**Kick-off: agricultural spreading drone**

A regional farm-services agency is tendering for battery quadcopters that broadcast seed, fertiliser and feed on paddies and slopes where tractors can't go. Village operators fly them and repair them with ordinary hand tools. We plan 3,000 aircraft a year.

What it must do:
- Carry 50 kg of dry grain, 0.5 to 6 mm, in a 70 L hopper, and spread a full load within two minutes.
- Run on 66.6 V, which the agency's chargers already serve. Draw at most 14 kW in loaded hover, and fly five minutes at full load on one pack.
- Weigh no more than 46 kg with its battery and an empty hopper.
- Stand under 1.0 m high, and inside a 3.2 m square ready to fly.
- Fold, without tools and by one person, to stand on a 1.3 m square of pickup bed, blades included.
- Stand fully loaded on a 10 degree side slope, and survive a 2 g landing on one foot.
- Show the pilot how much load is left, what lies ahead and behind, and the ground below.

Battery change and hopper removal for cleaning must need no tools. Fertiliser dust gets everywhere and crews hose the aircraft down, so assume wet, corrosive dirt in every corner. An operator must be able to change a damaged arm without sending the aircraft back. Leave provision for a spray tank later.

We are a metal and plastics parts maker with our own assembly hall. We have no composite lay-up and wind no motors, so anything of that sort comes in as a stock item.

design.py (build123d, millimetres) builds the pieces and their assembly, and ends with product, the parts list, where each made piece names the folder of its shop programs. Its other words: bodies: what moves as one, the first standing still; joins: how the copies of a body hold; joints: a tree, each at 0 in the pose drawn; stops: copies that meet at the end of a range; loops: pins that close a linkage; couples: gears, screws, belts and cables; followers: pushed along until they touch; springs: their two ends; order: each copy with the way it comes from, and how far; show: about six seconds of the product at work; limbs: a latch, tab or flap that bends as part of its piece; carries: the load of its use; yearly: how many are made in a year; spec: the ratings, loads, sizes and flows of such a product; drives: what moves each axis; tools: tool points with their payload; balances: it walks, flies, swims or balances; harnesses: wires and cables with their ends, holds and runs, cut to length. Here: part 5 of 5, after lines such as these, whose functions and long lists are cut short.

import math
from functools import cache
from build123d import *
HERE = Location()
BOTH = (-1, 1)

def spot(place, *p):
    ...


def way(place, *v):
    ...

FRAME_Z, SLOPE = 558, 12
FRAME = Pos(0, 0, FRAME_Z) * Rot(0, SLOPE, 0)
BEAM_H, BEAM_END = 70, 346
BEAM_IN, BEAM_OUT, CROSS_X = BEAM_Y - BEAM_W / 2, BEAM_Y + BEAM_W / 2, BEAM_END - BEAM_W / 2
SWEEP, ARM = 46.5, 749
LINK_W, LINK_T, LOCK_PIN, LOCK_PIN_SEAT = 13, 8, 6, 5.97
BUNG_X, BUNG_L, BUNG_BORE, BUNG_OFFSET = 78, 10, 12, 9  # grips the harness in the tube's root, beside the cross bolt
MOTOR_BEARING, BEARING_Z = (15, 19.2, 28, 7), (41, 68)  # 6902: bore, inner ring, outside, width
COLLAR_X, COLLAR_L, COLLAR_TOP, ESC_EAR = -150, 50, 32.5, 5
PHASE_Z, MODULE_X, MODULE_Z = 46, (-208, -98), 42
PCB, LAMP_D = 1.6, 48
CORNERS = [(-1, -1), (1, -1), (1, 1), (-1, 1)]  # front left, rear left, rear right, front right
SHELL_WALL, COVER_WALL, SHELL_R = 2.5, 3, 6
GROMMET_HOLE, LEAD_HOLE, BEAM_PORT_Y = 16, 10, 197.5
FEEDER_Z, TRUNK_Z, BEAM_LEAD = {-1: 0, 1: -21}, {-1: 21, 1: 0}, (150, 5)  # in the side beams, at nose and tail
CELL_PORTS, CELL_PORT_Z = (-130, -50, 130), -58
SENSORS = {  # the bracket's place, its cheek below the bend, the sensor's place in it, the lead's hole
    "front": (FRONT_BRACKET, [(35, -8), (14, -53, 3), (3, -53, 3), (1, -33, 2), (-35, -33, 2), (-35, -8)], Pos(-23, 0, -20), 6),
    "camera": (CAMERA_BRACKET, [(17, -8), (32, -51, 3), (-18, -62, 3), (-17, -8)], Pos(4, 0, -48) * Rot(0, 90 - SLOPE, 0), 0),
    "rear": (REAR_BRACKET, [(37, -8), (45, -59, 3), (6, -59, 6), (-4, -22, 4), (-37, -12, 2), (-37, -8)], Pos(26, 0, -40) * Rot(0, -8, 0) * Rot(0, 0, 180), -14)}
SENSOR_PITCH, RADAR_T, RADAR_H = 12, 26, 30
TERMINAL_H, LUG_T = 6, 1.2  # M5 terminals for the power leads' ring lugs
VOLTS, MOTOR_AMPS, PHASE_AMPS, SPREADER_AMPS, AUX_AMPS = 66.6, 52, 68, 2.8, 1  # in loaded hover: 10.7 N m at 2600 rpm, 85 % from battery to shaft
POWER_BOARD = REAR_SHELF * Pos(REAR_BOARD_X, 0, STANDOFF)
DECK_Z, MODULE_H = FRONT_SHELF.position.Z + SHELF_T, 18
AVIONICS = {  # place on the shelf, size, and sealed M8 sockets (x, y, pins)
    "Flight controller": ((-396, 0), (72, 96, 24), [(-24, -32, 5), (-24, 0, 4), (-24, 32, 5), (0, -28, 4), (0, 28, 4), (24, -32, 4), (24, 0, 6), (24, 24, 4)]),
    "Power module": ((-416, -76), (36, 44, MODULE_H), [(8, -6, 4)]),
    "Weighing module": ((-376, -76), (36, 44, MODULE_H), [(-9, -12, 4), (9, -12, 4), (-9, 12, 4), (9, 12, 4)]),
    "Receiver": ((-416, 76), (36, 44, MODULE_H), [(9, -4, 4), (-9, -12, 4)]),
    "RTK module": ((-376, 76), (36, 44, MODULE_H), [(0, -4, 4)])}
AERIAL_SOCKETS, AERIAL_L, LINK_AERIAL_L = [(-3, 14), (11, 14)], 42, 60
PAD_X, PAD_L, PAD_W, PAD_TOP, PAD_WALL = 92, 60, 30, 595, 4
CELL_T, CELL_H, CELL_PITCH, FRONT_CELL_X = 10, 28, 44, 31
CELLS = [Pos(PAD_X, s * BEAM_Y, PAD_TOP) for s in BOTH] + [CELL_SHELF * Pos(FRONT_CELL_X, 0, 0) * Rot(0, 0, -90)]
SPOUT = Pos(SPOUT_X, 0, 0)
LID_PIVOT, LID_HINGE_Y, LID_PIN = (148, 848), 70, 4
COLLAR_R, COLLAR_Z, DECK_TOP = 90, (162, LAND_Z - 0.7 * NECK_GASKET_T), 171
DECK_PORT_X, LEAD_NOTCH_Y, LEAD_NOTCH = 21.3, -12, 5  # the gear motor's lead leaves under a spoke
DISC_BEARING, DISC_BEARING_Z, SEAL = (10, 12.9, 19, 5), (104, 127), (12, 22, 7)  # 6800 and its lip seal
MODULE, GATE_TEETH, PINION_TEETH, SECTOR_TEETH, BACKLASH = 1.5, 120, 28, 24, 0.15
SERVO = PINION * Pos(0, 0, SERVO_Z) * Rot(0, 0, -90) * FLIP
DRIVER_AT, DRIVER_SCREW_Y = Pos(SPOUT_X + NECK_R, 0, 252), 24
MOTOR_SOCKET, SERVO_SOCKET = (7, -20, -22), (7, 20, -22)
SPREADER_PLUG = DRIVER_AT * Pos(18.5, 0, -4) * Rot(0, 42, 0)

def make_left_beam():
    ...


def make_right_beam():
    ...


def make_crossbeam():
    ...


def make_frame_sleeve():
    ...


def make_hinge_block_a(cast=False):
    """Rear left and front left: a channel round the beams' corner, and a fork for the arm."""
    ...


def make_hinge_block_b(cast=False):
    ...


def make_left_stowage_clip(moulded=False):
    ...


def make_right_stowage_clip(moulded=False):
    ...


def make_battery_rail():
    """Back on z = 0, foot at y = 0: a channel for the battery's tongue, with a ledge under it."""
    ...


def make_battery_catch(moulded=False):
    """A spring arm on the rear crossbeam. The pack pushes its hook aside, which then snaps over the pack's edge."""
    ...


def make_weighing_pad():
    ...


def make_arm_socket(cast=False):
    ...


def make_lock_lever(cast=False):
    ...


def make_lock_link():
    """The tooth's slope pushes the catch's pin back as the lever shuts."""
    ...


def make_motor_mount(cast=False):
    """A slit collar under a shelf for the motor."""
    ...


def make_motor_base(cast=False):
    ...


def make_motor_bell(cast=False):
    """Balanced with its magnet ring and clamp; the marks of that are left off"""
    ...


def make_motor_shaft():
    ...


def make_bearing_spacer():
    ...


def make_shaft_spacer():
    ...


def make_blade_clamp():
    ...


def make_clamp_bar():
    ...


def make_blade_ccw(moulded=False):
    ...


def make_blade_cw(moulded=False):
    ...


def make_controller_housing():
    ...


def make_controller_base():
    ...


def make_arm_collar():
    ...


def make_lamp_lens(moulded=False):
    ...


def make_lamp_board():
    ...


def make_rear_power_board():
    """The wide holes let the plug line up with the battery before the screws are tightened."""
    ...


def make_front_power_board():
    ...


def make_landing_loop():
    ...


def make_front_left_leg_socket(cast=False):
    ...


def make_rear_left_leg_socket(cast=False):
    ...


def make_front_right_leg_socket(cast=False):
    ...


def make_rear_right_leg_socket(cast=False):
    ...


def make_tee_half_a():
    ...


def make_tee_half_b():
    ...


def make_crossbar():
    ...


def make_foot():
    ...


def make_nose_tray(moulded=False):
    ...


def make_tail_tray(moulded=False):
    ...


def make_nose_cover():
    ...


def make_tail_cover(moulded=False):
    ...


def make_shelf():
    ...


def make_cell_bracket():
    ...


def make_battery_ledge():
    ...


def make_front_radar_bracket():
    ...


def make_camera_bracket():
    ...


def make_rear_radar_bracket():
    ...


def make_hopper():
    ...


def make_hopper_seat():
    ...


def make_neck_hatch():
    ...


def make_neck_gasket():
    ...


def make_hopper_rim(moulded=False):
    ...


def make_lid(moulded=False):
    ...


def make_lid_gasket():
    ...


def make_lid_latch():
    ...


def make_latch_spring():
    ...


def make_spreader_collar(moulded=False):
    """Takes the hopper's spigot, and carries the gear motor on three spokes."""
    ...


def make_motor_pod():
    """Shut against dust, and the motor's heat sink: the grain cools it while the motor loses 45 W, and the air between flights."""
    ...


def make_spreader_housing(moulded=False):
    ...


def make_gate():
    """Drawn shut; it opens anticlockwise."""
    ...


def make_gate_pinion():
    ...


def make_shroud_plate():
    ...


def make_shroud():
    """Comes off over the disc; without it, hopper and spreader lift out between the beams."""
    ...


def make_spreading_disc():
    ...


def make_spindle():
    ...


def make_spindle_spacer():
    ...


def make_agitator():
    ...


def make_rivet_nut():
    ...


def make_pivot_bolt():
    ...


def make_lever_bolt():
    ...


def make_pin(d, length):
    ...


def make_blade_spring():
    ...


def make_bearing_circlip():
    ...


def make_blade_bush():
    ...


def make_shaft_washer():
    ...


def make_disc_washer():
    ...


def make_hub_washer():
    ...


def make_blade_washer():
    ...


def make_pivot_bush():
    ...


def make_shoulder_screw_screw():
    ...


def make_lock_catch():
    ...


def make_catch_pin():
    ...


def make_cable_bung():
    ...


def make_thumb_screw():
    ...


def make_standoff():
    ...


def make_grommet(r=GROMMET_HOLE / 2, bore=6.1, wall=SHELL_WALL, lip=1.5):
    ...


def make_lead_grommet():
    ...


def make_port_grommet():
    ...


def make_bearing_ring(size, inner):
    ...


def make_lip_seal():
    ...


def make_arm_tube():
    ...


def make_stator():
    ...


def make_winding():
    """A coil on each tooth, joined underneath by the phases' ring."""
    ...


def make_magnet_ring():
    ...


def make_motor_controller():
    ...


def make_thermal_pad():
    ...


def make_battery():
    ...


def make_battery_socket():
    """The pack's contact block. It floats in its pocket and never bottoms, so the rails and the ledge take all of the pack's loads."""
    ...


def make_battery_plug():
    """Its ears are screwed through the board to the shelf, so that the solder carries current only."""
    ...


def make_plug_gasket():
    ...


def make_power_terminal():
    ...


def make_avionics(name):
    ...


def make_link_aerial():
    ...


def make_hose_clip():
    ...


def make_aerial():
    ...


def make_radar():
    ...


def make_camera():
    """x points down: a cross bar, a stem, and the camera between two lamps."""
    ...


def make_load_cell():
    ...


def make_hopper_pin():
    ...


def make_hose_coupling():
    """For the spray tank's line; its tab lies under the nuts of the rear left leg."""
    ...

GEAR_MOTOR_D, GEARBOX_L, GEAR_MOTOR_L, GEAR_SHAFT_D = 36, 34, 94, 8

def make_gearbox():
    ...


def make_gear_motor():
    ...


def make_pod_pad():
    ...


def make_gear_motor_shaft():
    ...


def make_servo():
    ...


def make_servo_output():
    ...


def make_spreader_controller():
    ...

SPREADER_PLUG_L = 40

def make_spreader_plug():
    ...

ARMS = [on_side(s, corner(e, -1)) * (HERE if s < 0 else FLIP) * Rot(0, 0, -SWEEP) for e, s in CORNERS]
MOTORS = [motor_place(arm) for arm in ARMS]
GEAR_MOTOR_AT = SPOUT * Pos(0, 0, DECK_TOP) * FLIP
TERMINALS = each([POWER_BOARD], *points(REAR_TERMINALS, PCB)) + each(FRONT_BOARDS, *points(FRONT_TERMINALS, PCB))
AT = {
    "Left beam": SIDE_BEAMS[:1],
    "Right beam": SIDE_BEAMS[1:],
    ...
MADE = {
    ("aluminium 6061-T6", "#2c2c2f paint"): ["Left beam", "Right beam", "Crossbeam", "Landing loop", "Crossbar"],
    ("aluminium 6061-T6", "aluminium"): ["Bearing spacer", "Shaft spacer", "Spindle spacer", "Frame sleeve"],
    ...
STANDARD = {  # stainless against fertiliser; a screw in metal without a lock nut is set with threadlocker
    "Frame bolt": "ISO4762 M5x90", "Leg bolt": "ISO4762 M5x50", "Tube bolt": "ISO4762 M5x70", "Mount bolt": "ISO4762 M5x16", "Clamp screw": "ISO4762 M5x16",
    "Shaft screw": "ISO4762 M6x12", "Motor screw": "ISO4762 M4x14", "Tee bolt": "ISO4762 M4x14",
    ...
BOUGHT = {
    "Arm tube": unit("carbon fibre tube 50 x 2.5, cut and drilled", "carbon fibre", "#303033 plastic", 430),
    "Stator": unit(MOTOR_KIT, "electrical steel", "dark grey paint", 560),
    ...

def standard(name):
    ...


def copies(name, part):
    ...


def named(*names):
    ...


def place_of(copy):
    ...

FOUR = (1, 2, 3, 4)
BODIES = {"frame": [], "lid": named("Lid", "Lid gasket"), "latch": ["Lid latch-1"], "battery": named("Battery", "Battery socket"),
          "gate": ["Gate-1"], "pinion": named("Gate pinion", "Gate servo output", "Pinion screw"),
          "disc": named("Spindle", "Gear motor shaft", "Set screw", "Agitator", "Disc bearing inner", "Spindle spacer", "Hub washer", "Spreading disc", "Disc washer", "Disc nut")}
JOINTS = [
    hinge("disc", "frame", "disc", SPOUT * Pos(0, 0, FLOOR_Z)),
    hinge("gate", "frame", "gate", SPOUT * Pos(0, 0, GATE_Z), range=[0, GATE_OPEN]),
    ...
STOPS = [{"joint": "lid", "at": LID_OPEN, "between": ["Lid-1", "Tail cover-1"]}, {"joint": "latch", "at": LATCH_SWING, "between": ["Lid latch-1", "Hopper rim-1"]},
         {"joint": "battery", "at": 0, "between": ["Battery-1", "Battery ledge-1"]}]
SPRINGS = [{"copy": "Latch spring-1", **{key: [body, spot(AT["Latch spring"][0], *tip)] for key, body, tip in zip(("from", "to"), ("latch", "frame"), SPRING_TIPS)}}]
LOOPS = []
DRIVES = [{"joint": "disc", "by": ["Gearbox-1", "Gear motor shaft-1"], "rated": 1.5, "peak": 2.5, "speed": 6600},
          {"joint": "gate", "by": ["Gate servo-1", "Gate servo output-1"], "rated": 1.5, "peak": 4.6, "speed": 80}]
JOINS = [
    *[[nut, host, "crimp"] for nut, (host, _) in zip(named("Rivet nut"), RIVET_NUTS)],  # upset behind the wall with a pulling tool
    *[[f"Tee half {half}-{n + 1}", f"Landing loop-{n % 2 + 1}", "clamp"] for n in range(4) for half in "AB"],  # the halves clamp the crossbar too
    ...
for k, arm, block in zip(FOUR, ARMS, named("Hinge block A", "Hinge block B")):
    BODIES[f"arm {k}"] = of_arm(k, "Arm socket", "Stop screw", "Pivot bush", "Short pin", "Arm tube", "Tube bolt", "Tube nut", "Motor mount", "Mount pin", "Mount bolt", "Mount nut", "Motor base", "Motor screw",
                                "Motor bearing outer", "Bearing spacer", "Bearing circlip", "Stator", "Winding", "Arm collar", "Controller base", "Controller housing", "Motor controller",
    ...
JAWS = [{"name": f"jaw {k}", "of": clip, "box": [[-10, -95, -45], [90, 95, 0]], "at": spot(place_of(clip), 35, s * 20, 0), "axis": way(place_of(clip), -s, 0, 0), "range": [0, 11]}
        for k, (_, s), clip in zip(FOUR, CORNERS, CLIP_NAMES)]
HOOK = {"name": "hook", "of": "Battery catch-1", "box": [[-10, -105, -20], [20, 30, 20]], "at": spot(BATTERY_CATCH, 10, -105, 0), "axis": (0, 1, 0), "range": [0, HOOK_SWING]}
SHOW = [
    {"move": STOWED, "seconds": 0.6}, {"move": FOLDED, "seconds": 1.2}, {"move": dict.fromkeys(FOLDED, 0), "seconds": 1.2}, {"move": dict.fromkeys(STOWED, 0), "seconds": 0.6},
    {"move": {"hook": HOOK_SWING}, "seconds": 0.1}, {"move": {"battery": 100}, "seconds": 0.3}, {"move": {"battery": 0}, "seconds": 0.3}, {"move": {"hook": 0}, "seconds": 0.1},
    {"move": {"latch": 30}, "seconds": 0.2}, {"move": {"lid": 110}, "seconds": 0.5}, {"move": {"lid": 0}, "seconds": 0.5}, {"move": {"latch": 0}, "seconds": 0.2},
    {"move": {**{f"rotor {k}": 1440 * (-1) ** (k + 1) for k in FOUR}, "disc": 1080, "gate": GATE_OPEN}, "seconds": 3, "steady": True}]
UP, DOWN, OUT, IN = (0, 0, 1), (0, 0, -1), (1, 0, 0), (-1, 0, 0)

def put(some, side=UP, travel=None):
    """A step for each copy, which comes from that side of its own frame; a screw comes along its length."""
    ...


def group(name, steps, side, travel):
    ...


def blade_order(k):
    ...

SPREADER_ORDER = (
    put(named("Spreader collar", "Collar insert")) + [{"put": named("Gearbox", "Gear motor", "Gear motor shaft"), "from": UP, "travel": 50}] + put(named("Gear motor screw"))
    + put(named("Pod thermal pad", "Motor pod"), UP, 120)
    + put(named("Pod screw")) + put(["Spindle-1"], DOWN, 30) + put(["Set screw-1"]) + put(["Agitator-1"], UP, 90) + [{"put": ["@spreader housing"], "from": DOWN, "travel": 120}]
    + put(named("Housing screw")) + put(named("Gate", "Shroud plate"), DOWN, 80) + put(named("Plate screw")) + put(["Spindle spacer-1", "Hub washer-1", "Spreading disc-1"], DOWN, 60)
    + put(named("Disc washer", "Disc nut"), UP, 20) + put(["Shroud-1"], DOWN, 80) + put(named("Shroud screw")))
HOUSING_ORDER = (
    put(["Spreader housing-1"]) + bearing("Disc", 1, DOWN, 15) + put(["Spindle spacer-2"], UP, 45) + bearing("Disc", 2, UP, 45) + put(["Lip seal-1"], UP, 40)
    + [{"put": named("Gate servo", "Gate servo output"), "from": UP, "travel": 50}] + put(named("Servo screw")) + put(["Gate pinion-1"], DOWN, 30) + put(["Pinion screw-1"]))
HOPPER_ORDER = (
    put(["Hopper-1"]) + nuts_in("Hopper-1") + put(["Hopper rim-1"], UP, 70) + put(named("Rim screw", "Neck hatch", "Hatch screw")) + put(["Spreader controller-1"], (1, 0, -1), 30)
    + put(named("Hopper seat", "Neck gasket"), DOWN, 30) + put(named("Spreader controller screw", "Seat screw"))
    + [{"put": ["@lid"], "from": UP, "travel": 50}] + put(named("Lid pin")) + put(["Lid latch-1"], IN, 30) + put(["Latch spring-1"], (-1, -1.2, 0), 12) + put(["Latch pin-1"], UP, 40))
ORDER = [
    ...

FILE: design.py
    *group("nose cover", put(["Nose cover-1"]) + put(named("Aerial"), DOWN, 130), UP, 120), *put(["Tail cover-1"], UP, 100), *put(named("Cover screw")),
    {"group": "spreader housing", "steps": HOUSING_ORDER}, {"group": "spreader", "steps": SPREADER_ORDER}, {"group": "lid", "steps": put(["Lid-1"]) + put(["Lid gasket-1"], DOWN, 40)},
    *group("hopper", HOPPER_ORDER, UP, 650), *put(named("Hopper pin")[:2], UP, 58), {"put": ["Hopper pin-3"], "path": [(0, -74, 0), (0, 0, -300)]},
    {"put": ["@spreader"], "from": DOWN, "travel": 320}, *put(named("Thumb screw", "Spreader plug"), UP, 16),
    *[step for k in FOUR for step in blade_order(k)], {"put": BODIES["battery"], "from": UP, "travel": 220}]

# VBAT: 66.6 V, 208 A in loaded hover, from the battery. Its switch, fuse and protection board cut every drive, and it reports its cells on CAN.
#   Battery plug > rear power board > ring lugs to each rear motor controller, and a feeder to each front power board > ring lugs to its motor controller;
#   52 A each on wire for 68 A and terminals for 85 A, and 110 A for seconds, where the controllers limit it.
#   Each controller drives its winding through three phase leads, without sensors, and lights its lamp with 12 V, 60 mA.
#   Fuse 4 A on the rear board > spreader controller, 2.8 A > the gear motor's three phases, and the gate servo at 7.4 V 1 A.
#   Fuse 2 A on each front board > power module on the left, flight controller on the right. The fuses break 1500 A.
# +12V: 2.5 A from the power module, 1.6 A used, through the flight controller to radars, receiver and its camera, RTK and weighing modules.
# CAN and the throttle pulses leave the flight controller; the trunk takes them aft. The pilot's stop switch reaches it through the receiver.
# The bays are washed down and drain: modules and signal plugs are sealed, the boards lacquered, and the ring lugs greased under slit rubber boots.

BUS = [("+12V", "red"), ("CANH", "yellow"), ("GND", "black"), ("CANL", "green")]  # M8 pins as in CiA 303-1
BRIDGE = [("EXC+", "red"), ("SIG+", "green"), ("SIG-", "white"), ("EXC-", "black")]
JWPF = {"amps": 3, "mm2": 0.34}  # its contacts, on AWG22
PAIRS, COAX = "2x2x0.14 twisted pair cable", [{"kind": "coax", "d": 1.8, "from": "a", "to": "b", "amps": 0.03}]
FREE = {  # free lengths between ends and holds, in the order of the runs
    "Arm 1": [550, 200, 100, 110, 145, 150], "Phases 1": [52], "Lamp 1": [270], "Arm 2": [550, 200, 140, 145, 195, 135], "Phases 2": [52], "Lamp 2": [270],
    "Arm 3": [550, 200, 140, 145, 195, 120], "Phases 3": [52], "Lamp 3": [270], "Arm 4": [550, 200, 110, 100, 145, 150], "Phases 4": [52], "Lamp 4": [270],
    "Left feeder": [696, 180, 195, 135, 150], "Left load cell": [75, 482, 195], "Power module supply": [140], "Left aerial": [355], "Left link aerial": [270],
    "Right feeder": [696, 180, 195, 150, 135], "Right load cell": [75, 482, 350], "Flight controller supply": [125], "Right aerial": [225], "Right link aerial": [140],
    "Trunk": [290, 720, 300], "Front load cell": [145, 295], "Radar-1 lead": [33, 80, 130], "Camera-1 lead": [46, 95, 135],
    "Radar-2 lead": [60, 160, 105], "Power module link": [85], "Receiver link": [75], "Weighing module link": [90], "RTK module link": [80],
    "Spreader lead": [336, 230, 280], "Gear motor lead": [135, 37, 36, 65], "Servo lead": [90],
}
HARNESSES = []


def harness(name, after, ends, holds, runs, cover=None, **conductors):
    lengths = iter(FREE.get(name, ()))
    runs = [[x for n, stop in enumerate(run, 1) for x in ([stop, next(lengths, 0)] if isinstance(stop, str) and n < len(run) else [stop])] for run in runs]
    HARNESSES.append({"name": name, "after": after, "ends": ends, "holds": holds, "runs": [{"via": run, "cover": cover} if cover else run for run in runs], **conductors})


def end(on, by, place, at, out, row=(0, 1, 0), **more):
    return {"on": on, "by": by, "at": spot(place, *at), "out": way(place, *out), "row": way(place, *row), **more}


def on_board(board, ref, **more):
    return {"board": board, "ref": ref, "keyed": "numbered sleeve", **more}


def module_socket(name, n, **more):
    _, (_, _, height), sockets = AVIONICS[name]
    x, y, pins = sockets[n]
    return end(f"{name}-1", f"M8 {pins}", AT[name][0], (x, y, height), UP, keyed="numbered sleeve", **more)


def lugs(key, first, **more):
    """The minus and the plus lead's ends, on that terminal and the next."""
    ends = {}
    for pole, n in (("m", first), ("p", first + 1)):
        at = spot(TERMINALS[n - 1], 0, 0, TERMINAL_H)
        outboard = (0.3 * (at.X < 0), math.copysign(1, at.Y), 0)  # in the nose, a little aft as well
        ends[key + pole] = end(f"Power terminal-{n}", "ring M5", HERE, at, outboard, UP, **more)
    return ends


def sealed(on, place, at, along):
    return {"by": "glue", "on": on, "at": spot(place, *at), "along": way(place, *along)}


def in_grommet(n, kind="Grommet"):
    return {"by": f"{kind}-{n}", "at": spot(AT[kind][n - 1], 0, 0, -SHELL_WALL / 2), "along": way(AT[kind][n - 1], *DOWN)}


def trunk_port(e, s):
    return sealed("Nose tray-1" if e < 0 else "Tail tray-1", FRAME, (e * (BEAM_END + SHELL_WALL + 1), s * (BEAM_PORT_Y - 2), TRUNK_Z[e]), OUT)


def led(place, s, *via):
    """Points that the fitter leads a run through, on side s."""
    return [spot(place, x, s * y, z) for x, y, z in via]


def cable(kind, cores, amps, ends="ab"):
    return [{"kind": kind, "from": ends[0], "to": ends[1], "cores": [[net, str(n), str(n), colour, amps if colour in ("red", "black") else 0.02] for n, (net, colour) in enumerate(cores, 1)]}]


def wires(size, cores, amps):
    return [[net, f"a.{n}", f"b.{n}", f"{size} {colour}", amps] for n, (net, colour) in enumerate(cores, 1)]


def power_pair(minus, plus):
    return [["GND", minus, "bm.1", "AWG8 silicone black", MOTOR_AMPS], ["VBAT", plus, "bp.1", "AWG8 silicone red", MOTOR_AMPS]]


REAR, BOARDS_IN = "Rear power board-1", "RTK module-1"
UP_THE_TAIL = [(372, 186, 481), (396, 160, 505), (412, 128, 556), (420, 70, 579)]

for k, (e, s), arm, motor in zip(FOUR, CORNERS, ARMS, MOTORS):
    controller, under, on_frame = f"Motor controller-{k}", MODULE_Z + 8, {"after": f"Pivot nut-{k}"}
    if e < 0:
        power, power_ways = lugs("b", 12 + 3 * s, **on_frame), [[(-360, 176, 603), (-364, 145, 582)], [(-368, 180, 607), (-378, 148, 584)]][::-s]
        signal, signal_way = module_socket("Flight controller", 1 + s), [(-362, 175, 624), (-392, 112, 634), (-446, 60, 700)]
        module = "Power module" if s < 0 else "Receiver"
        relief = {"on": f"{module}-1", "at": (-418, s * 100.2, DECK_Z + 10), "along": IN}
    else:
        power, power_ways = lugs("b", 3 + 2 * s, **on_frame), [[(358, 176, 510), (366, 135, 540)], [(366, 180, 508), (382, 138, 538)]]
        signal, signal_way = on_board(REAR, "J6" if s < 0 else "J9", fitted_in_place=True), [(356, 175, 524), (380, 150, 560), (426, 40 - 5 * s, 582)]
        relief = {"on": REAR, "at": spot(POWER_BOARD, 34, s * 80, PCB + 2.2), "along": (0, -s, 0)}
    harness(f"Arm {k}", controller,
            {"a": end(controller, "lead", motor, (COLLAR_X - 4, 0, under), DOWN, pitch=2.5), **power, "c": {**signal, **on_frame}},
            {"t": {"by": f"Cable bung-{k}", "at": spot(arm, BUNG_X, BUNG_OFFSET, 0), "along": way(arm, *IN), "after": f"Cable bung-{k}"}, "g": {**in_grommet(k), **on_frame},
             "r": {"by": "tape", **relief, **on_frame}},
            [["a", *led(motor, 1, (COLLAR_X - 6, 0, 22), (COLLAR_X - 35, 0, -6), (-400, 0, -16)),
              "t", spot(arm, 36, 4, 0), *led(arm * Rot(0, 0, SWEEP), 1, (16, 0, 0), (30, 20, 0), (58, 24, 0)), "g"],
             *[["g", *led(HERE, s, *via), lug] for lug, via in zip(power, power_ways)], ["g", *led(HERE, s, *signal_way[:2]), "r", *led(HERE, s, signal_way[2]), "c"]],
            wires=power_pair("a.6", "a.7"), cables=cable("5x0.14 twisted cable", [*BUS, (f"PWM{k}", "white")], 0.02, "ac"))
    harness(f"Phases {k}", controller,
            {"a": end(controller, "solder", motor, (MODULE_X[1], 0, PHASE_Z), OUT, pitch=7), "b": end(f"Winding-{k}", "lead", motor, (-47, 0, PHASE_Z), IN, pitch=7)}, {},
            [["a", "b"]], "bonded", wires=wires("10 mm2 silicone", [(phase, "black") for phase in "UVW"], PHASE_AMPS))
    harness(f"Lamp {k}", controller, {"a": end(controller, "lead", motor, (COLLAR_X + 11, 0, under), DOWN), "b": on_board(f"Lamp board-{k}", "J1")}, {},
            [["a", *led(motor, 1, (COLLAR_X + 14, 0, 15), (-95, 10, -16), (-45, -14, 0), (0, 12, -12), (22, 0, 0)), "b"]], "twisted", wires=wires("AWG24", [("LAMP", "red"), ("GND", "black")], 0.06))

for n, (s, side) in enumerate(zip(BOTH, ("Left", "Right")), 1):
    board = f"Front power board-{n}"
    rear_ways = [[(400, 128, 536), (391, 155, 495), (368, 183, 468)], [(417, 128, 534), (404, 157, 488), (373, 184, 459)]]
    front_ways = [[(-374, 186, 634), (-386, 166, 614), (-393, 142, 584)], [(-378, 190, 638), (-398, 164, 620), (-408, 138, 586)]][::-s]
    harness(f"{side} feeder", BOARDS_IN, {**lugs("a", 5 + 2 * s), **lugs("b", 12 + s)}, {"r": in_grommet(5 + CORNERS.index((1, s))), "f": in_grommet(5 + CORNERS.index((-1, s)))},
            [["r", *led(FRAME, s, (322, 193.5, -21), (250, 193.5, -18), (208, 194, -8), (-60, 194, -4), (-322, 193.5, 0)), "f"],
             *[[f"a{pole}", *led(HERE, s, *via), "r"] for pole, via in zip("mp", rear_ways)], *[["f", *led(HERE, s, *via), f"b{pole}"] for pole, via in zip("mp", front_ways)]],
            wires=power_pair("am.1", "ap.1"))
    harness(f"{side} load cell", BOARDS_IN, {"a": end(f"Load cell-{n}", "lead", CELLS[n - 1], (0, -s * 12, CELL_T - 2), (0, -s * 0.7, -0.7), OUT), "b": module_socket("Weighing module", 2 + s, fitted_in_place=True)},
            {"t": {"by": "tape", "on": f"{side} beam-1", "at": spot(FRAME, 92, s * (BEAM_IN - 2), -5), "along": way(FRAME, *DOWN)},
             "g": sealed("Nose tray-1", FRAME, (-BEAM_END - 1, s * CELL_PORTS[2], CELL_PORT_Z), IN)},
            [["a", "t", *led(HERE, s, (72, 186, 495), (35, 190, 488), (-43, 190, 499), (-129, 188, 526), (-200, 166, 552), (-255, 138, 567)), "g",
              *led(HERE, s, (-375, 130, 602), (-372, 130, 655)), *led(HERE, 1, *([(-369, -112, 702)] if s < 0 else [(-352, 80, 700), (-354, -30, 712)])), "b"]],
            cables=cable("4x0.08 screened cable", BRIDGE, 0.01))
    user, face = ("Power module", (-18, 0, 9)) if s < 0 else ("Flight controller", (-36, 38, 9))
    harness(f"{user} supply", BOARDS_IN, {"a": on_board(board, "J3"), "b": end(f"{user}-1", "lead", AT[user][0], face, IN)}, {},
            [["a", *led(HERE, s, (-412, 38, 608), (-446, 48, 614)), "b"]], "twisted", wires=wires("AWG24 silicone", [("GND", "black"), ("AUX", "red")], AUX_AMPS))
    harness(f"{side} aerial", BOARDS_IN, {"a": end("RTK module-1", "SMA", AT["RTK module"][0], (*AERIAL_SOCKETS[n - 1], MODULE_H), UP), "b": end(f"Aerial-{n}", "SMA", AT["Aerial"][n - 1], (0, 0, -AERIAL_L), DOWN)}, {},
            [["a", *led(HERE, 1, (-366 + 8 * s, 84, 700), (-335, 30 * s + 40, 722)), *led(HERE, s, (-318, 108, 700), (-298, 152, 688)), "b"]],
            cables=COAX)
    harness(f"{side} link aerial", BOARDS_IN,
            {"a": end("Receiver-1", "SMA", AT["Receiver"][0], (*AERIAL_SOCKETS[2 - n], MODULE_H), UP), "b": end(f"Link aerial-{n}", "lead", AT["Link aerial"][n - 1], (0, 0, 2), (0, 1, 0), OUT)}, {},
            [["a", *led(HERE, 1, *([(-420, 96, 696), (-468, 50, 696), (-492, -40, 684)] if s < 0 else [(-432, 92, 682), (-488, 76, 680)])), "b"]], cables=COAX)

harness("Trunk", BOARDS_IN, {"a": module_socket("Flight controller", 6), "b": on_board(REAR, "J7", fitted_in_place=True)}, {"f": trunk_port(-1, -1), "r": trunk_port(1, -1)},
        [["a", *led(HERE, -1, (-374, 16, 716), (-382, 70, 728), (-390, 142, 694), (-374, 186, 660)), "f", *led(FRAME, -1, (-250, 194.5, 21), (205, 197, 3), (250, 194.5, 0)), "r",
          *led(HERE, -1, *UP_THE_TAIL, (422, 30, 584)), "b"]], cables=cable("6x0.14 screened cable", [*BUS, ("PWM2", "white"), ("PWM3", "grey")], 0.3))
harness("Front load cell", BOARDS_IN, {"a": end("Load cell-3", "lead", CELLS[2], (PAD_L / 2 - 1, 0, CELL_T / 2), OUT), "b": module_socket("Weighing module", 2, fitted_in_place=True)},
        {"g": sealed("Nose tray-1", FRAME, (-BEAM_END - 1, CELL_PORTS[1], CELL_PORT_Z), IN)},
        [["a", *led(HERE, -1, (-280, 56, 612), (-305, 52, 570)), "g", *led(HERE, -1, (-378, 72, 594), (-364, 114, 612), (-355, 136, 660), (-360, 104, 712)), "b"]],
        cables=cable("4x0.08 screened cable", BRIDGE, 0.01))

VIDEO, LINK_PAIR = ([BUS[0], (f"{net}+", "yellow"), BUS[2], (f"{net}-", "green")] for net in ("VIDEO", "LINK"))
for name, copy, leaves, n, socket, cores, via in (
        ("front", "Radar-1", RADAR_T / 2, 1, module_socket("Flight controller", 1, fitted_in_place=True), BUS, [(-450, -5, 585), (-441, -11, 622), (-446, -9, 700)]),
        ("camera", "Camera-1", -5, 2, module_socket("Receiver", 1, fitted_in_place=True), VIDEO, [(-420, 5, 582), (-441, 11, 622), (-442, 40, 696)]),
        ("rear", "Radar-2", RADAR_T / 2, 3, on_board(REAR, "J8"), BUS, [(422, 0, 445), (447.3, 0, 523), (444, 0, 574)])):
    place, _, _, lead = SENSORS[name]
    harness(f"{copy} lead", BOARDS_IN, {"a": end(copy, "lead", place_of(copy), (leaves, 0, 0), OUT if leaves > 0 else IN), "b": socket},
            {"g": sealed(f"Lead grommet-{n}", place, (lead, 0, SHELL_WALL / 2), UP), "t": {"by": "tape", "on": f"Shelf-{1 + (name == 'rear')}", "at": via[1], "along": UP}},
            [["a", "g", via[0], "t", via[2], "b"]], cables=cable(PAIRS, cores, 0.5))

for name, n, cores, amps in (("Power module", 3, BUS, 1.6), ("Receiver", 4, LINK_PAIR, 0.8), ("Weighing module", 5, BUS, 0.1), ("RTK module", 7, BUS, 0.2)):
    ends = {"a": module_socket(name, 0), "b": module_socket("Flight controller", n)}
    harness(f"{name} link", BOARDS_IN, ends, {}, [["a", (ends["a"]["at"] + ends["b"]["at"]) / 2 + Vector(0, 0, 54), "b"]], cables=cable(PAIRS, cores, amps))

harness("Spreader lead", BOARDS_IN,
        {"a": end("Spreader controller-1", "M12 4", SPREADER_PLUG, (0, 0, SPREADER_PLUG_L), UP, drawn="Spreader plug-1", after="Spreader plug-1"), "b": on_board(REAR, "J10", fitted_in_place=True, **JWPF)},
        {"g": in_grommet(4, "Lead grommet"), "r": trunk_port(1, 1)},
        [["a", *led(HERE, 1, (97, 20, 303), (103, 80, 321), (104, 136, 345), (115, 171, 390), (128, 195, 440)), "g", *led(FRAME, 1, (175, 205, 0), (212, 201, 3), (250, 194.5, 0)), "r",
          *led(HERE, 1, *UP_THE_TAIL, (422, 46, 582)), "b"]], cables=cable("2x2x0.34 twisted pair cable", [("SPREAD", "red"), *BUS[1:]], SPREADER_AMPS))
UNDER_SPOKE = COLLAR_Z[0] - LEAD_NOTCH / 2
harness("Gear motor lead", "Gear motor screw-4",
        {"a": end("Gear motor-1", "lead", GEAR_MOTOR_AT, (0, 0, -GEAR_MOTOR_L), DOWN),
         "b": end("Spreader controller-1", "M8 3", DRIVER_AT, MOTOR_SOCKET, DOWN, after="@spreader", fitted_in_place=True)},
        {"d": sealed("Spreader collar-1", SPOUT, (DECK_PORT_X, 0, DECK_TOP), DOWN), "t": {"tie": "Spreader collar-1", "at": spot(SPOUT, 52, 0, UNDER_SPOKE), "along": OUT},
         "g": sealed("Spreader collar-1", SPOUT, (84, LEAD_NOTCH_Y, UNDER_SPOKE), OUT)},
        [["a", *led(SPOUT, 1, (DECK_PORT_X / 2, 0, 277), (DECK_PORT_X - 1, 0, 260)), "d", "t", "g", spot(SPOUT, 112, -17, 172), "b"]],
        "sleeve", wires=wires("AWG22", [(f"DISC {phase}", "black") for phase in "UVW"], SPREADER_AMPS))
harness("Servo lead", "@spreader", {"a": end("Gate servo-1", "lead", SPOUT * SERVO, (10.1, 0, -22), OUT), "b": end("Spreader controller-1", "M8 4", DRIVER_AT, SERVO_SOCKET, DOWN)}, {},
        [["a", *led(HERE, 1, (30, 53, 162), (42, 26, 178)), "b"]], "sleeve", wires=wires("AWG24", [("PULSE", "white"), ("+7V4", "red"), ("GND", "black")], 1))

if __name__ == "__main__":
    assembly = Compound(children=[
        *copies("Left beam", make_left_beam()),  # Left beam
        *copies("Right beam", make_right_beam()),  # Right beam
        *copies("Crossbeam", make_crossbeam()),  # Crossbeam
        *copies("Rivet nut", make_rivet_nut()),  # Rivet nut
        *copies("Frame sleeve", make_frame_sleeve()),  # Frame sleeve
        *copies("Hinge block A", make_hinge_block_a()),  # Hinge block A
        *copies("Hinge block B", make_hinge_block_b()),  # Hinge block B
        *copies("Port grommet", make_port_grommet()),  # Port grommet
        *standard("Frame bolt"),  # Frame bolt
        *standard("Frame nut"),  # Frame nut
        *copies("Left stowage clip", make_left_stowage_clip()),  # Left stowage clip
        *copies("Right stowage clip", make_right_stowage_clip()),  # Right stowage clip
        *standard("Clip screw"),  # Clip screw
        *copies("Battery rail", make_battery_rail()),  # Battery rail
        *standard("Rail screw"),  # Rail screw
        *copies("Battery ledge", make_battery_ledge()),  # Battery ledge
        *standard("Ledge screw"),  # Ledge screw
        *copies("Battery catch", make_battery_catch()),  # Battery catch
        *standard("Catch screw"),  # Catch screw
        *copies("Hose clip", make_hose_clip()),  # Hose clip
        *copies("Weighing pad", make_weighing_pad()),  # Weighing pad
        *standard("Pad screw"),  # Pad screw
        *copies("Cell bracket", make_cell_bracket()),  # Cell bracket
        *standard("Cell bracket screw"),  # Cell bracket screw
        *copies("Load cell", make_load_cell()),  # Load cell
        *standard("Cell screw"),  # Cell screw
        *standard("Cell nut"),  # Cell nut
        *copies("Front left leg socket", make_front_left_leg_socket()),  # Front left leg socket
        *copies("Rear left leg socket", make_rear_left_leg_socket()),  # Rear left leg socket
        *copies("Rear right leg socket", make_rear_right_leg_socket()),  # Rear right leg socket
        *copies("Front right leg socket", make_front_right_leg_socket()),  # Front right leg socket
        *copies("Landing loop", make_landing_loop()),  # Landing loop
        *standard("Leg bolt"),  # Leg bolt
        *standard("Leg nut"),  # Leg nut
        *copies("Hose coupling", make_hose_coupling()),  # Hose coupling
        *copies("Tee half A", make_tee_half_a()),  # Tee half A
        *copies("Tee half B", make_tee_half_b()),  # Tee half B
        *standard("Tee bolt"),  # Tee bolt
        *standard("Tee nut"),  # Tee nut
        *copies("Crossbar", make_crossbar()),  # Crossbar
        *copies("Foot", make_foot()),  # Foot
        *standard("Foot bolt"),  # Foot bolt
        *standard("Foot nut"),  # Foot nut
        *copies("Arm socket", make_arm_socket()),  # Arm socket
        *standard("Stop screw"),  # Stop screw
        *copies("Pivot bush", make_pivot_bush()),  # Pivot bush
        *copies("Pivot bolt", make_pivot_bolt()),  # Pivot bolt
        *standard("Pivot nut"),  # Pivot nut
        *copies("Lock lever", make_lock_lever()),  # Lock lever
        *copies("Lever bolt", make_lever_bolt()),  # Lever bolt
        *standard("Lever nut"),  # Lever nut
        *copies("Lock link", make_lock_link()),  # Lock link
        *copies("Lock catch", make_lock_catch()),  # Lock catch
        *copies("Catch pin", make_catch_pin()),  # Catch pin
        *copies("Short pin", make_pin(LOCK_PIN, 20)),  # Short pin
        *copies("Long pin", make_pin(LOCK_PIN, 30)),  # Long pin
        *copies("Arm tube", make_arm_tube()),  # Arm tube
        *copies("Cable bung", make_cable_bung()),  # Cable bung
        *standard("Tube bolt"),  # Tube bolt
        *standard("Tube nut"),  # Tube nut
        *copies("Motor mount", make_motor_mount()),  # Motor mount
        *standard("Mount pin"),  # Mount pin
        *standard("Mount bolt"),  # Mount bolt
        *standard("Mount nut"),  # Mount nut
        *copies("Motor base", make_motor_base()),  # Motor base
        *standard("Motor screw"),  # Motor screw
        *copies("Motor bearing outer", make_bearing_ring(MOTOR_BEARING, False)),  # Motor bearing outer
        *copies("Motor bearing inner", make_bearing_ring(MOTOR_BEARING, True)),  # Motor bearing inner
        *copies("Bearing spacer", make_bearing_spacer()),  # Bearing spacer
        *copies("Shaft spacer", make_shaft_spacer()),  # Shaft spacer
        *copies("Bearing circlip", make_bearing_circlip()),  # Bearing circlip
        *copies("Stator", make_stator()),  # Stator
        *copies("Winding", make_winding()),  # Winding
        *copies("Motor shaft", make_motor_shaft()),  # Motor shaft
        *copies("Magnet ring", make_magnet_ring()),  # Magnet ring
        *copies("Motor bell", make_motor_bell()),  # Motor bell
        *copies("Shaft washer", make_shaft_washer()),  # Shaft washer
        *standard("Shaft screw"),  # Shaft screw
        *copies("Blade clamp", make_blade_clamp()),  # Blade clamp
        *standard("Clamp screw"),  # Clamp screw
        *copies("Blade CCW", make_blade_ccw()),  # Blade CCW
        *copies("Blade CW", make_blade_cw()),  # Blade CW
        *copies("Blade bush", make_blade_bush()),  # Blade bush
        *copies("Blade washer", make_blade_washer()),  # Blade washer
        *copies("Clamp bar", make_clamp_bar()),  # Clamp bar
        *copies("Blade spring", make_blade_spring()),  # Blade spring
        *copies("Blade bolt", make_shoulder_screw_screw()),  # Blade bolt
        *copies("Arm collar", make_arm_collar()),  # Arm collar
        *copies("Controller base", make_controller_base()),  # Controller base
        *copies("Controller housing", make_controller_housing()),  # Controller housing
        *copies("Motor controller", make_motor_controller()),  # Motor controller
        *copies("Thermal pad", make_thermal_pad()),  # Thermal pad
        *standard("Controller screw"),  # Controller screw
        *copies("Lamp board", make_lamp_board()),  # Lamp board
        *copies("Lamp lens", make_lamp_lens()),  # Lamp lens
        *standard("Lens screw"),  # Lens screw
        *copies("Nose tray", make_nose_tray()),  # Nose tray
        *copies("Tail tray", make_tail_tray()),  # Tail tray
        *standard("Tray screw"),  # Tray screw
        *copies("Grommet", make_grommet()),  # Grommet
        *copies("Lead grommet", make_lead_grommet()),  # Lead grommet
        *copies("Shelf", make_shelf()),  # Shelf
        *standard("Shelf screw"),  # Shelf screw
        *copies("Front power board", make_front_power_board()),  # Front power board
        *standard("Front board screw"),  # Front board screw
        *copies("Rear power board", make_rear_power_board()),  # Rear power board
        *copies("Standoff", make_standoff()),  # Standoff
        *standard("Rear board screw"),  # Rear board screw
        *copies("Power terminal", make_power_terminal()),  # Power terminal
        *standard("Lug screw"),  # Lug screw
        *copies("Battery plug", make_battery_plug()),  # Battery plug
        *standard("Plug screw"),  # Plug screw
        *copies("Plug gasket", make_plug_gasket()),  # Plug gasket
        *copies("Battery", make_battery()),  # Battery
        *copies("Battery socket", make_battery_socket()),  # Battery socket
        *copies("Flight controller", make_avionics("Flight controller")),  # Flight controller
        *copies("Power module", make_avionics("Power module")),  # Power module
        *copies("Weighing module", make_avionics("Weighing module")),  # Weighing module
        *copies("Receiver", make_avionics("Receiver")),  # Receiver
        *copies("RTK module", make_avionics("RTK module")),  # RTK module
        *copies("Front radar bracket", make_front_radar_bracket()),  # Front radar bracket
        *copies("Camera bracket", make_camera_bracket()),  # Camera bracket

        *copies("Rear radar bracket", make_rear_radar_bracket()),  # Rear radar bracket
        *standard("Bracket screw"),  # Bracket screw
        *standard("Bracket nut"),  # Bracket nut
        *copies("Radar", make_radar()),  # Radar
        *copies("Camera", make_camera()),  # Camera
        *standard("Sensor screw"),  # Sensor screw
        *copies("Nose cover", make_nose_cover()),  # Nose cover
        *copies("Aerial", make_aerial()),  # Aerial
        *copies("Link aerial", make_link_aerial()),  # Link aerial
        *copies("Tail cover", make_tail_cover()),  # Tail cover
        *standard("Cover screw"),  # Cover screw
        *copies("Hopper", make_hopper()),  # Hopper
        *copies("Hopper seat", make_hopper_seat()),  # Hopper seat
        *standard("Seat screw"),  # Seat screw
        *copies("Hopper pin", make_hopper_pin()),  # Hopper pin
        *copies("Neck hatch", make_neck_hatch()),  # Neck hatch
        *standard("Hatch screw"),  # Hatch screw
        *copies("Neck gasket", make_neck_gasket()),  # Neck gasket
        *copies("Hopper rim", make_hopper_rim()),  # Hopper rim
        *standard("Rim screw"),  # Rim screw
        *copies("Lid", make_lid()),  # Lid
        *copies("Lid gasket", make_lid_gasket()),  # Lid gasket
        *copies("Lid pin", make_pin(LID_PIN, 14)),  # Lid pin
        *copies("Lid latch", make_lid_latch()),  # Lid latch
        *copies("Latch pin", make_pin(LID_PIN, 36)),  # Latch pin
        *copies("Latch spring", make_latch_spring()),  # Latch spring
        *copies("Spreader collar", make_spreader_collar()),  # Spreader collar
        *standard("Collar insert"),  # Collar insert
        *copies("Thumb screw", make_thumb_screw()),  # Thumb screw
        *copies("Gearbox", make_gearbox()),  # Gearbox
        *copies("Gear motor", make_gear_motor()),  # Gear motor
        *copies("Gear motor shaft", make_gear_motor_shaft()),  # Gear motor shaft
        *standard("Gear motor screw"),  # Gear motor screw
        *copies("Motor pod", make_motor_pod()),  # Motor pod
        *copies("Pod thermal pad", make_pod_pad()),  # Pod thermal pad
        *standard("Pod screw"),  # Pod screw
        *copies("Spindle", make_spindle()),  # Spindle
        *copies("Spindle spacer", make_spindle_spacer()),  # Spindle spacer
        *standard("Set screw"),  # Set screw
        *copies("Agitator", make_agitator()),  # Agitator
        *copies("Spreader housing", make_spreader_housing()),  # Spreader housing
        *copies("Disc bearing outer", make_bearing_ring(DISC_BEARING, False)),  # Disc bearing outer
        *copies("Disc bearing inner", make_bearing_ring(DISC_BEARING, True)),  # Disc bearing inner
        *copies("Lip seal", make_lip_seal()),  # Lip seal
        *standard("Housing screw"),  # Housing screw
        *copies("Gate servo", make_servo()),  # Gate servo
        *copies("Gate servo output", make_servo_output()),  # Gate servo output
        *standard("Servo screw"),  # Servo screw
        *copies("Gate pinion", make_gate_pinion()),  # Gate pinion
        *standard("Pinion screw"),  # Pinion screw
        *copies("Gate", make_gate()),  # Gate
        *copies("Shroud plate", make_shroud_plate()),  # Shroud plate
        *standard("Plate screw"),  # Plate screw
        *copies("Shroud", make_shroud()),  # Shroud
        *standard("Shroud screw"),  # Shroud screw
        *copies("Spreading disc", make_spreading_disc()),  # Spreading disc
        *copies("Hub washer", make_hub_washer()),  # Hub washer
        *copies("Disc washer", make_disc_washer()),  # Disc washer
        *standard("Disc nut"),  # Disc nut
        *copies("Spreader controller", make_spreader_controller()),  # Spreader controller
        *standard("Spreader controller screw"),  # Spreader controller screw
        *copies("Spreader plug", make_spreader_plug()),  # Spreader plug
    ])

product = {
    "name": "Agricultural spreading drone",
    "yearly": 3000,
    "pieces": {**{name: {"folder": name.lower().replace(" ", "_"), "material": material, "finish": finish} for (material, finish), names in MADE.items() for name in names},
               **{name: {"bought": size, "finish": "brass" if "INSERT" in size else "stainless steel"} for name, size in STANDARD.items()}, **BOUGHT},
    "bodies": BODIES,
    "joins": JOINS,
    "joints": JOINTS,
    "stops": STOPS,
    "loops": LOOPS,
    "couples": [{"follows": "gate servo", "drive": "gate", "ratio": -GATE_TEETH / PINION_TEETH, "between": ["Gate pinion-1", "Gate-1"]}],
    "limbs": [*JAWS, HOOK],
    "springs": SPRINGS,
    "followers": [{"joint": jaw["name"], "between": [jaw["name"], f"Arm tube-{k}"], "toward": -1} for k, jaw in zip(FOUR, JAWS)],
    "drives": DRIVES,
    "tools": [{"on": "Hopper-1", "at": [-50, 0, FRAME_Z], "payload_kg": 50}],
    "carries": [{"on": ["Hopper-1"], "newtons": 490}],
    "balances": True,
    "harnesses": HARNESSES,
    "order": ORDER,
    "show": SHOW,
    "spec": {"size": [None, None, 890], "grams": 46000, "volts": 66.6, "watts": 14000},  # with the battery, hopper empty; power in loaded hover
}
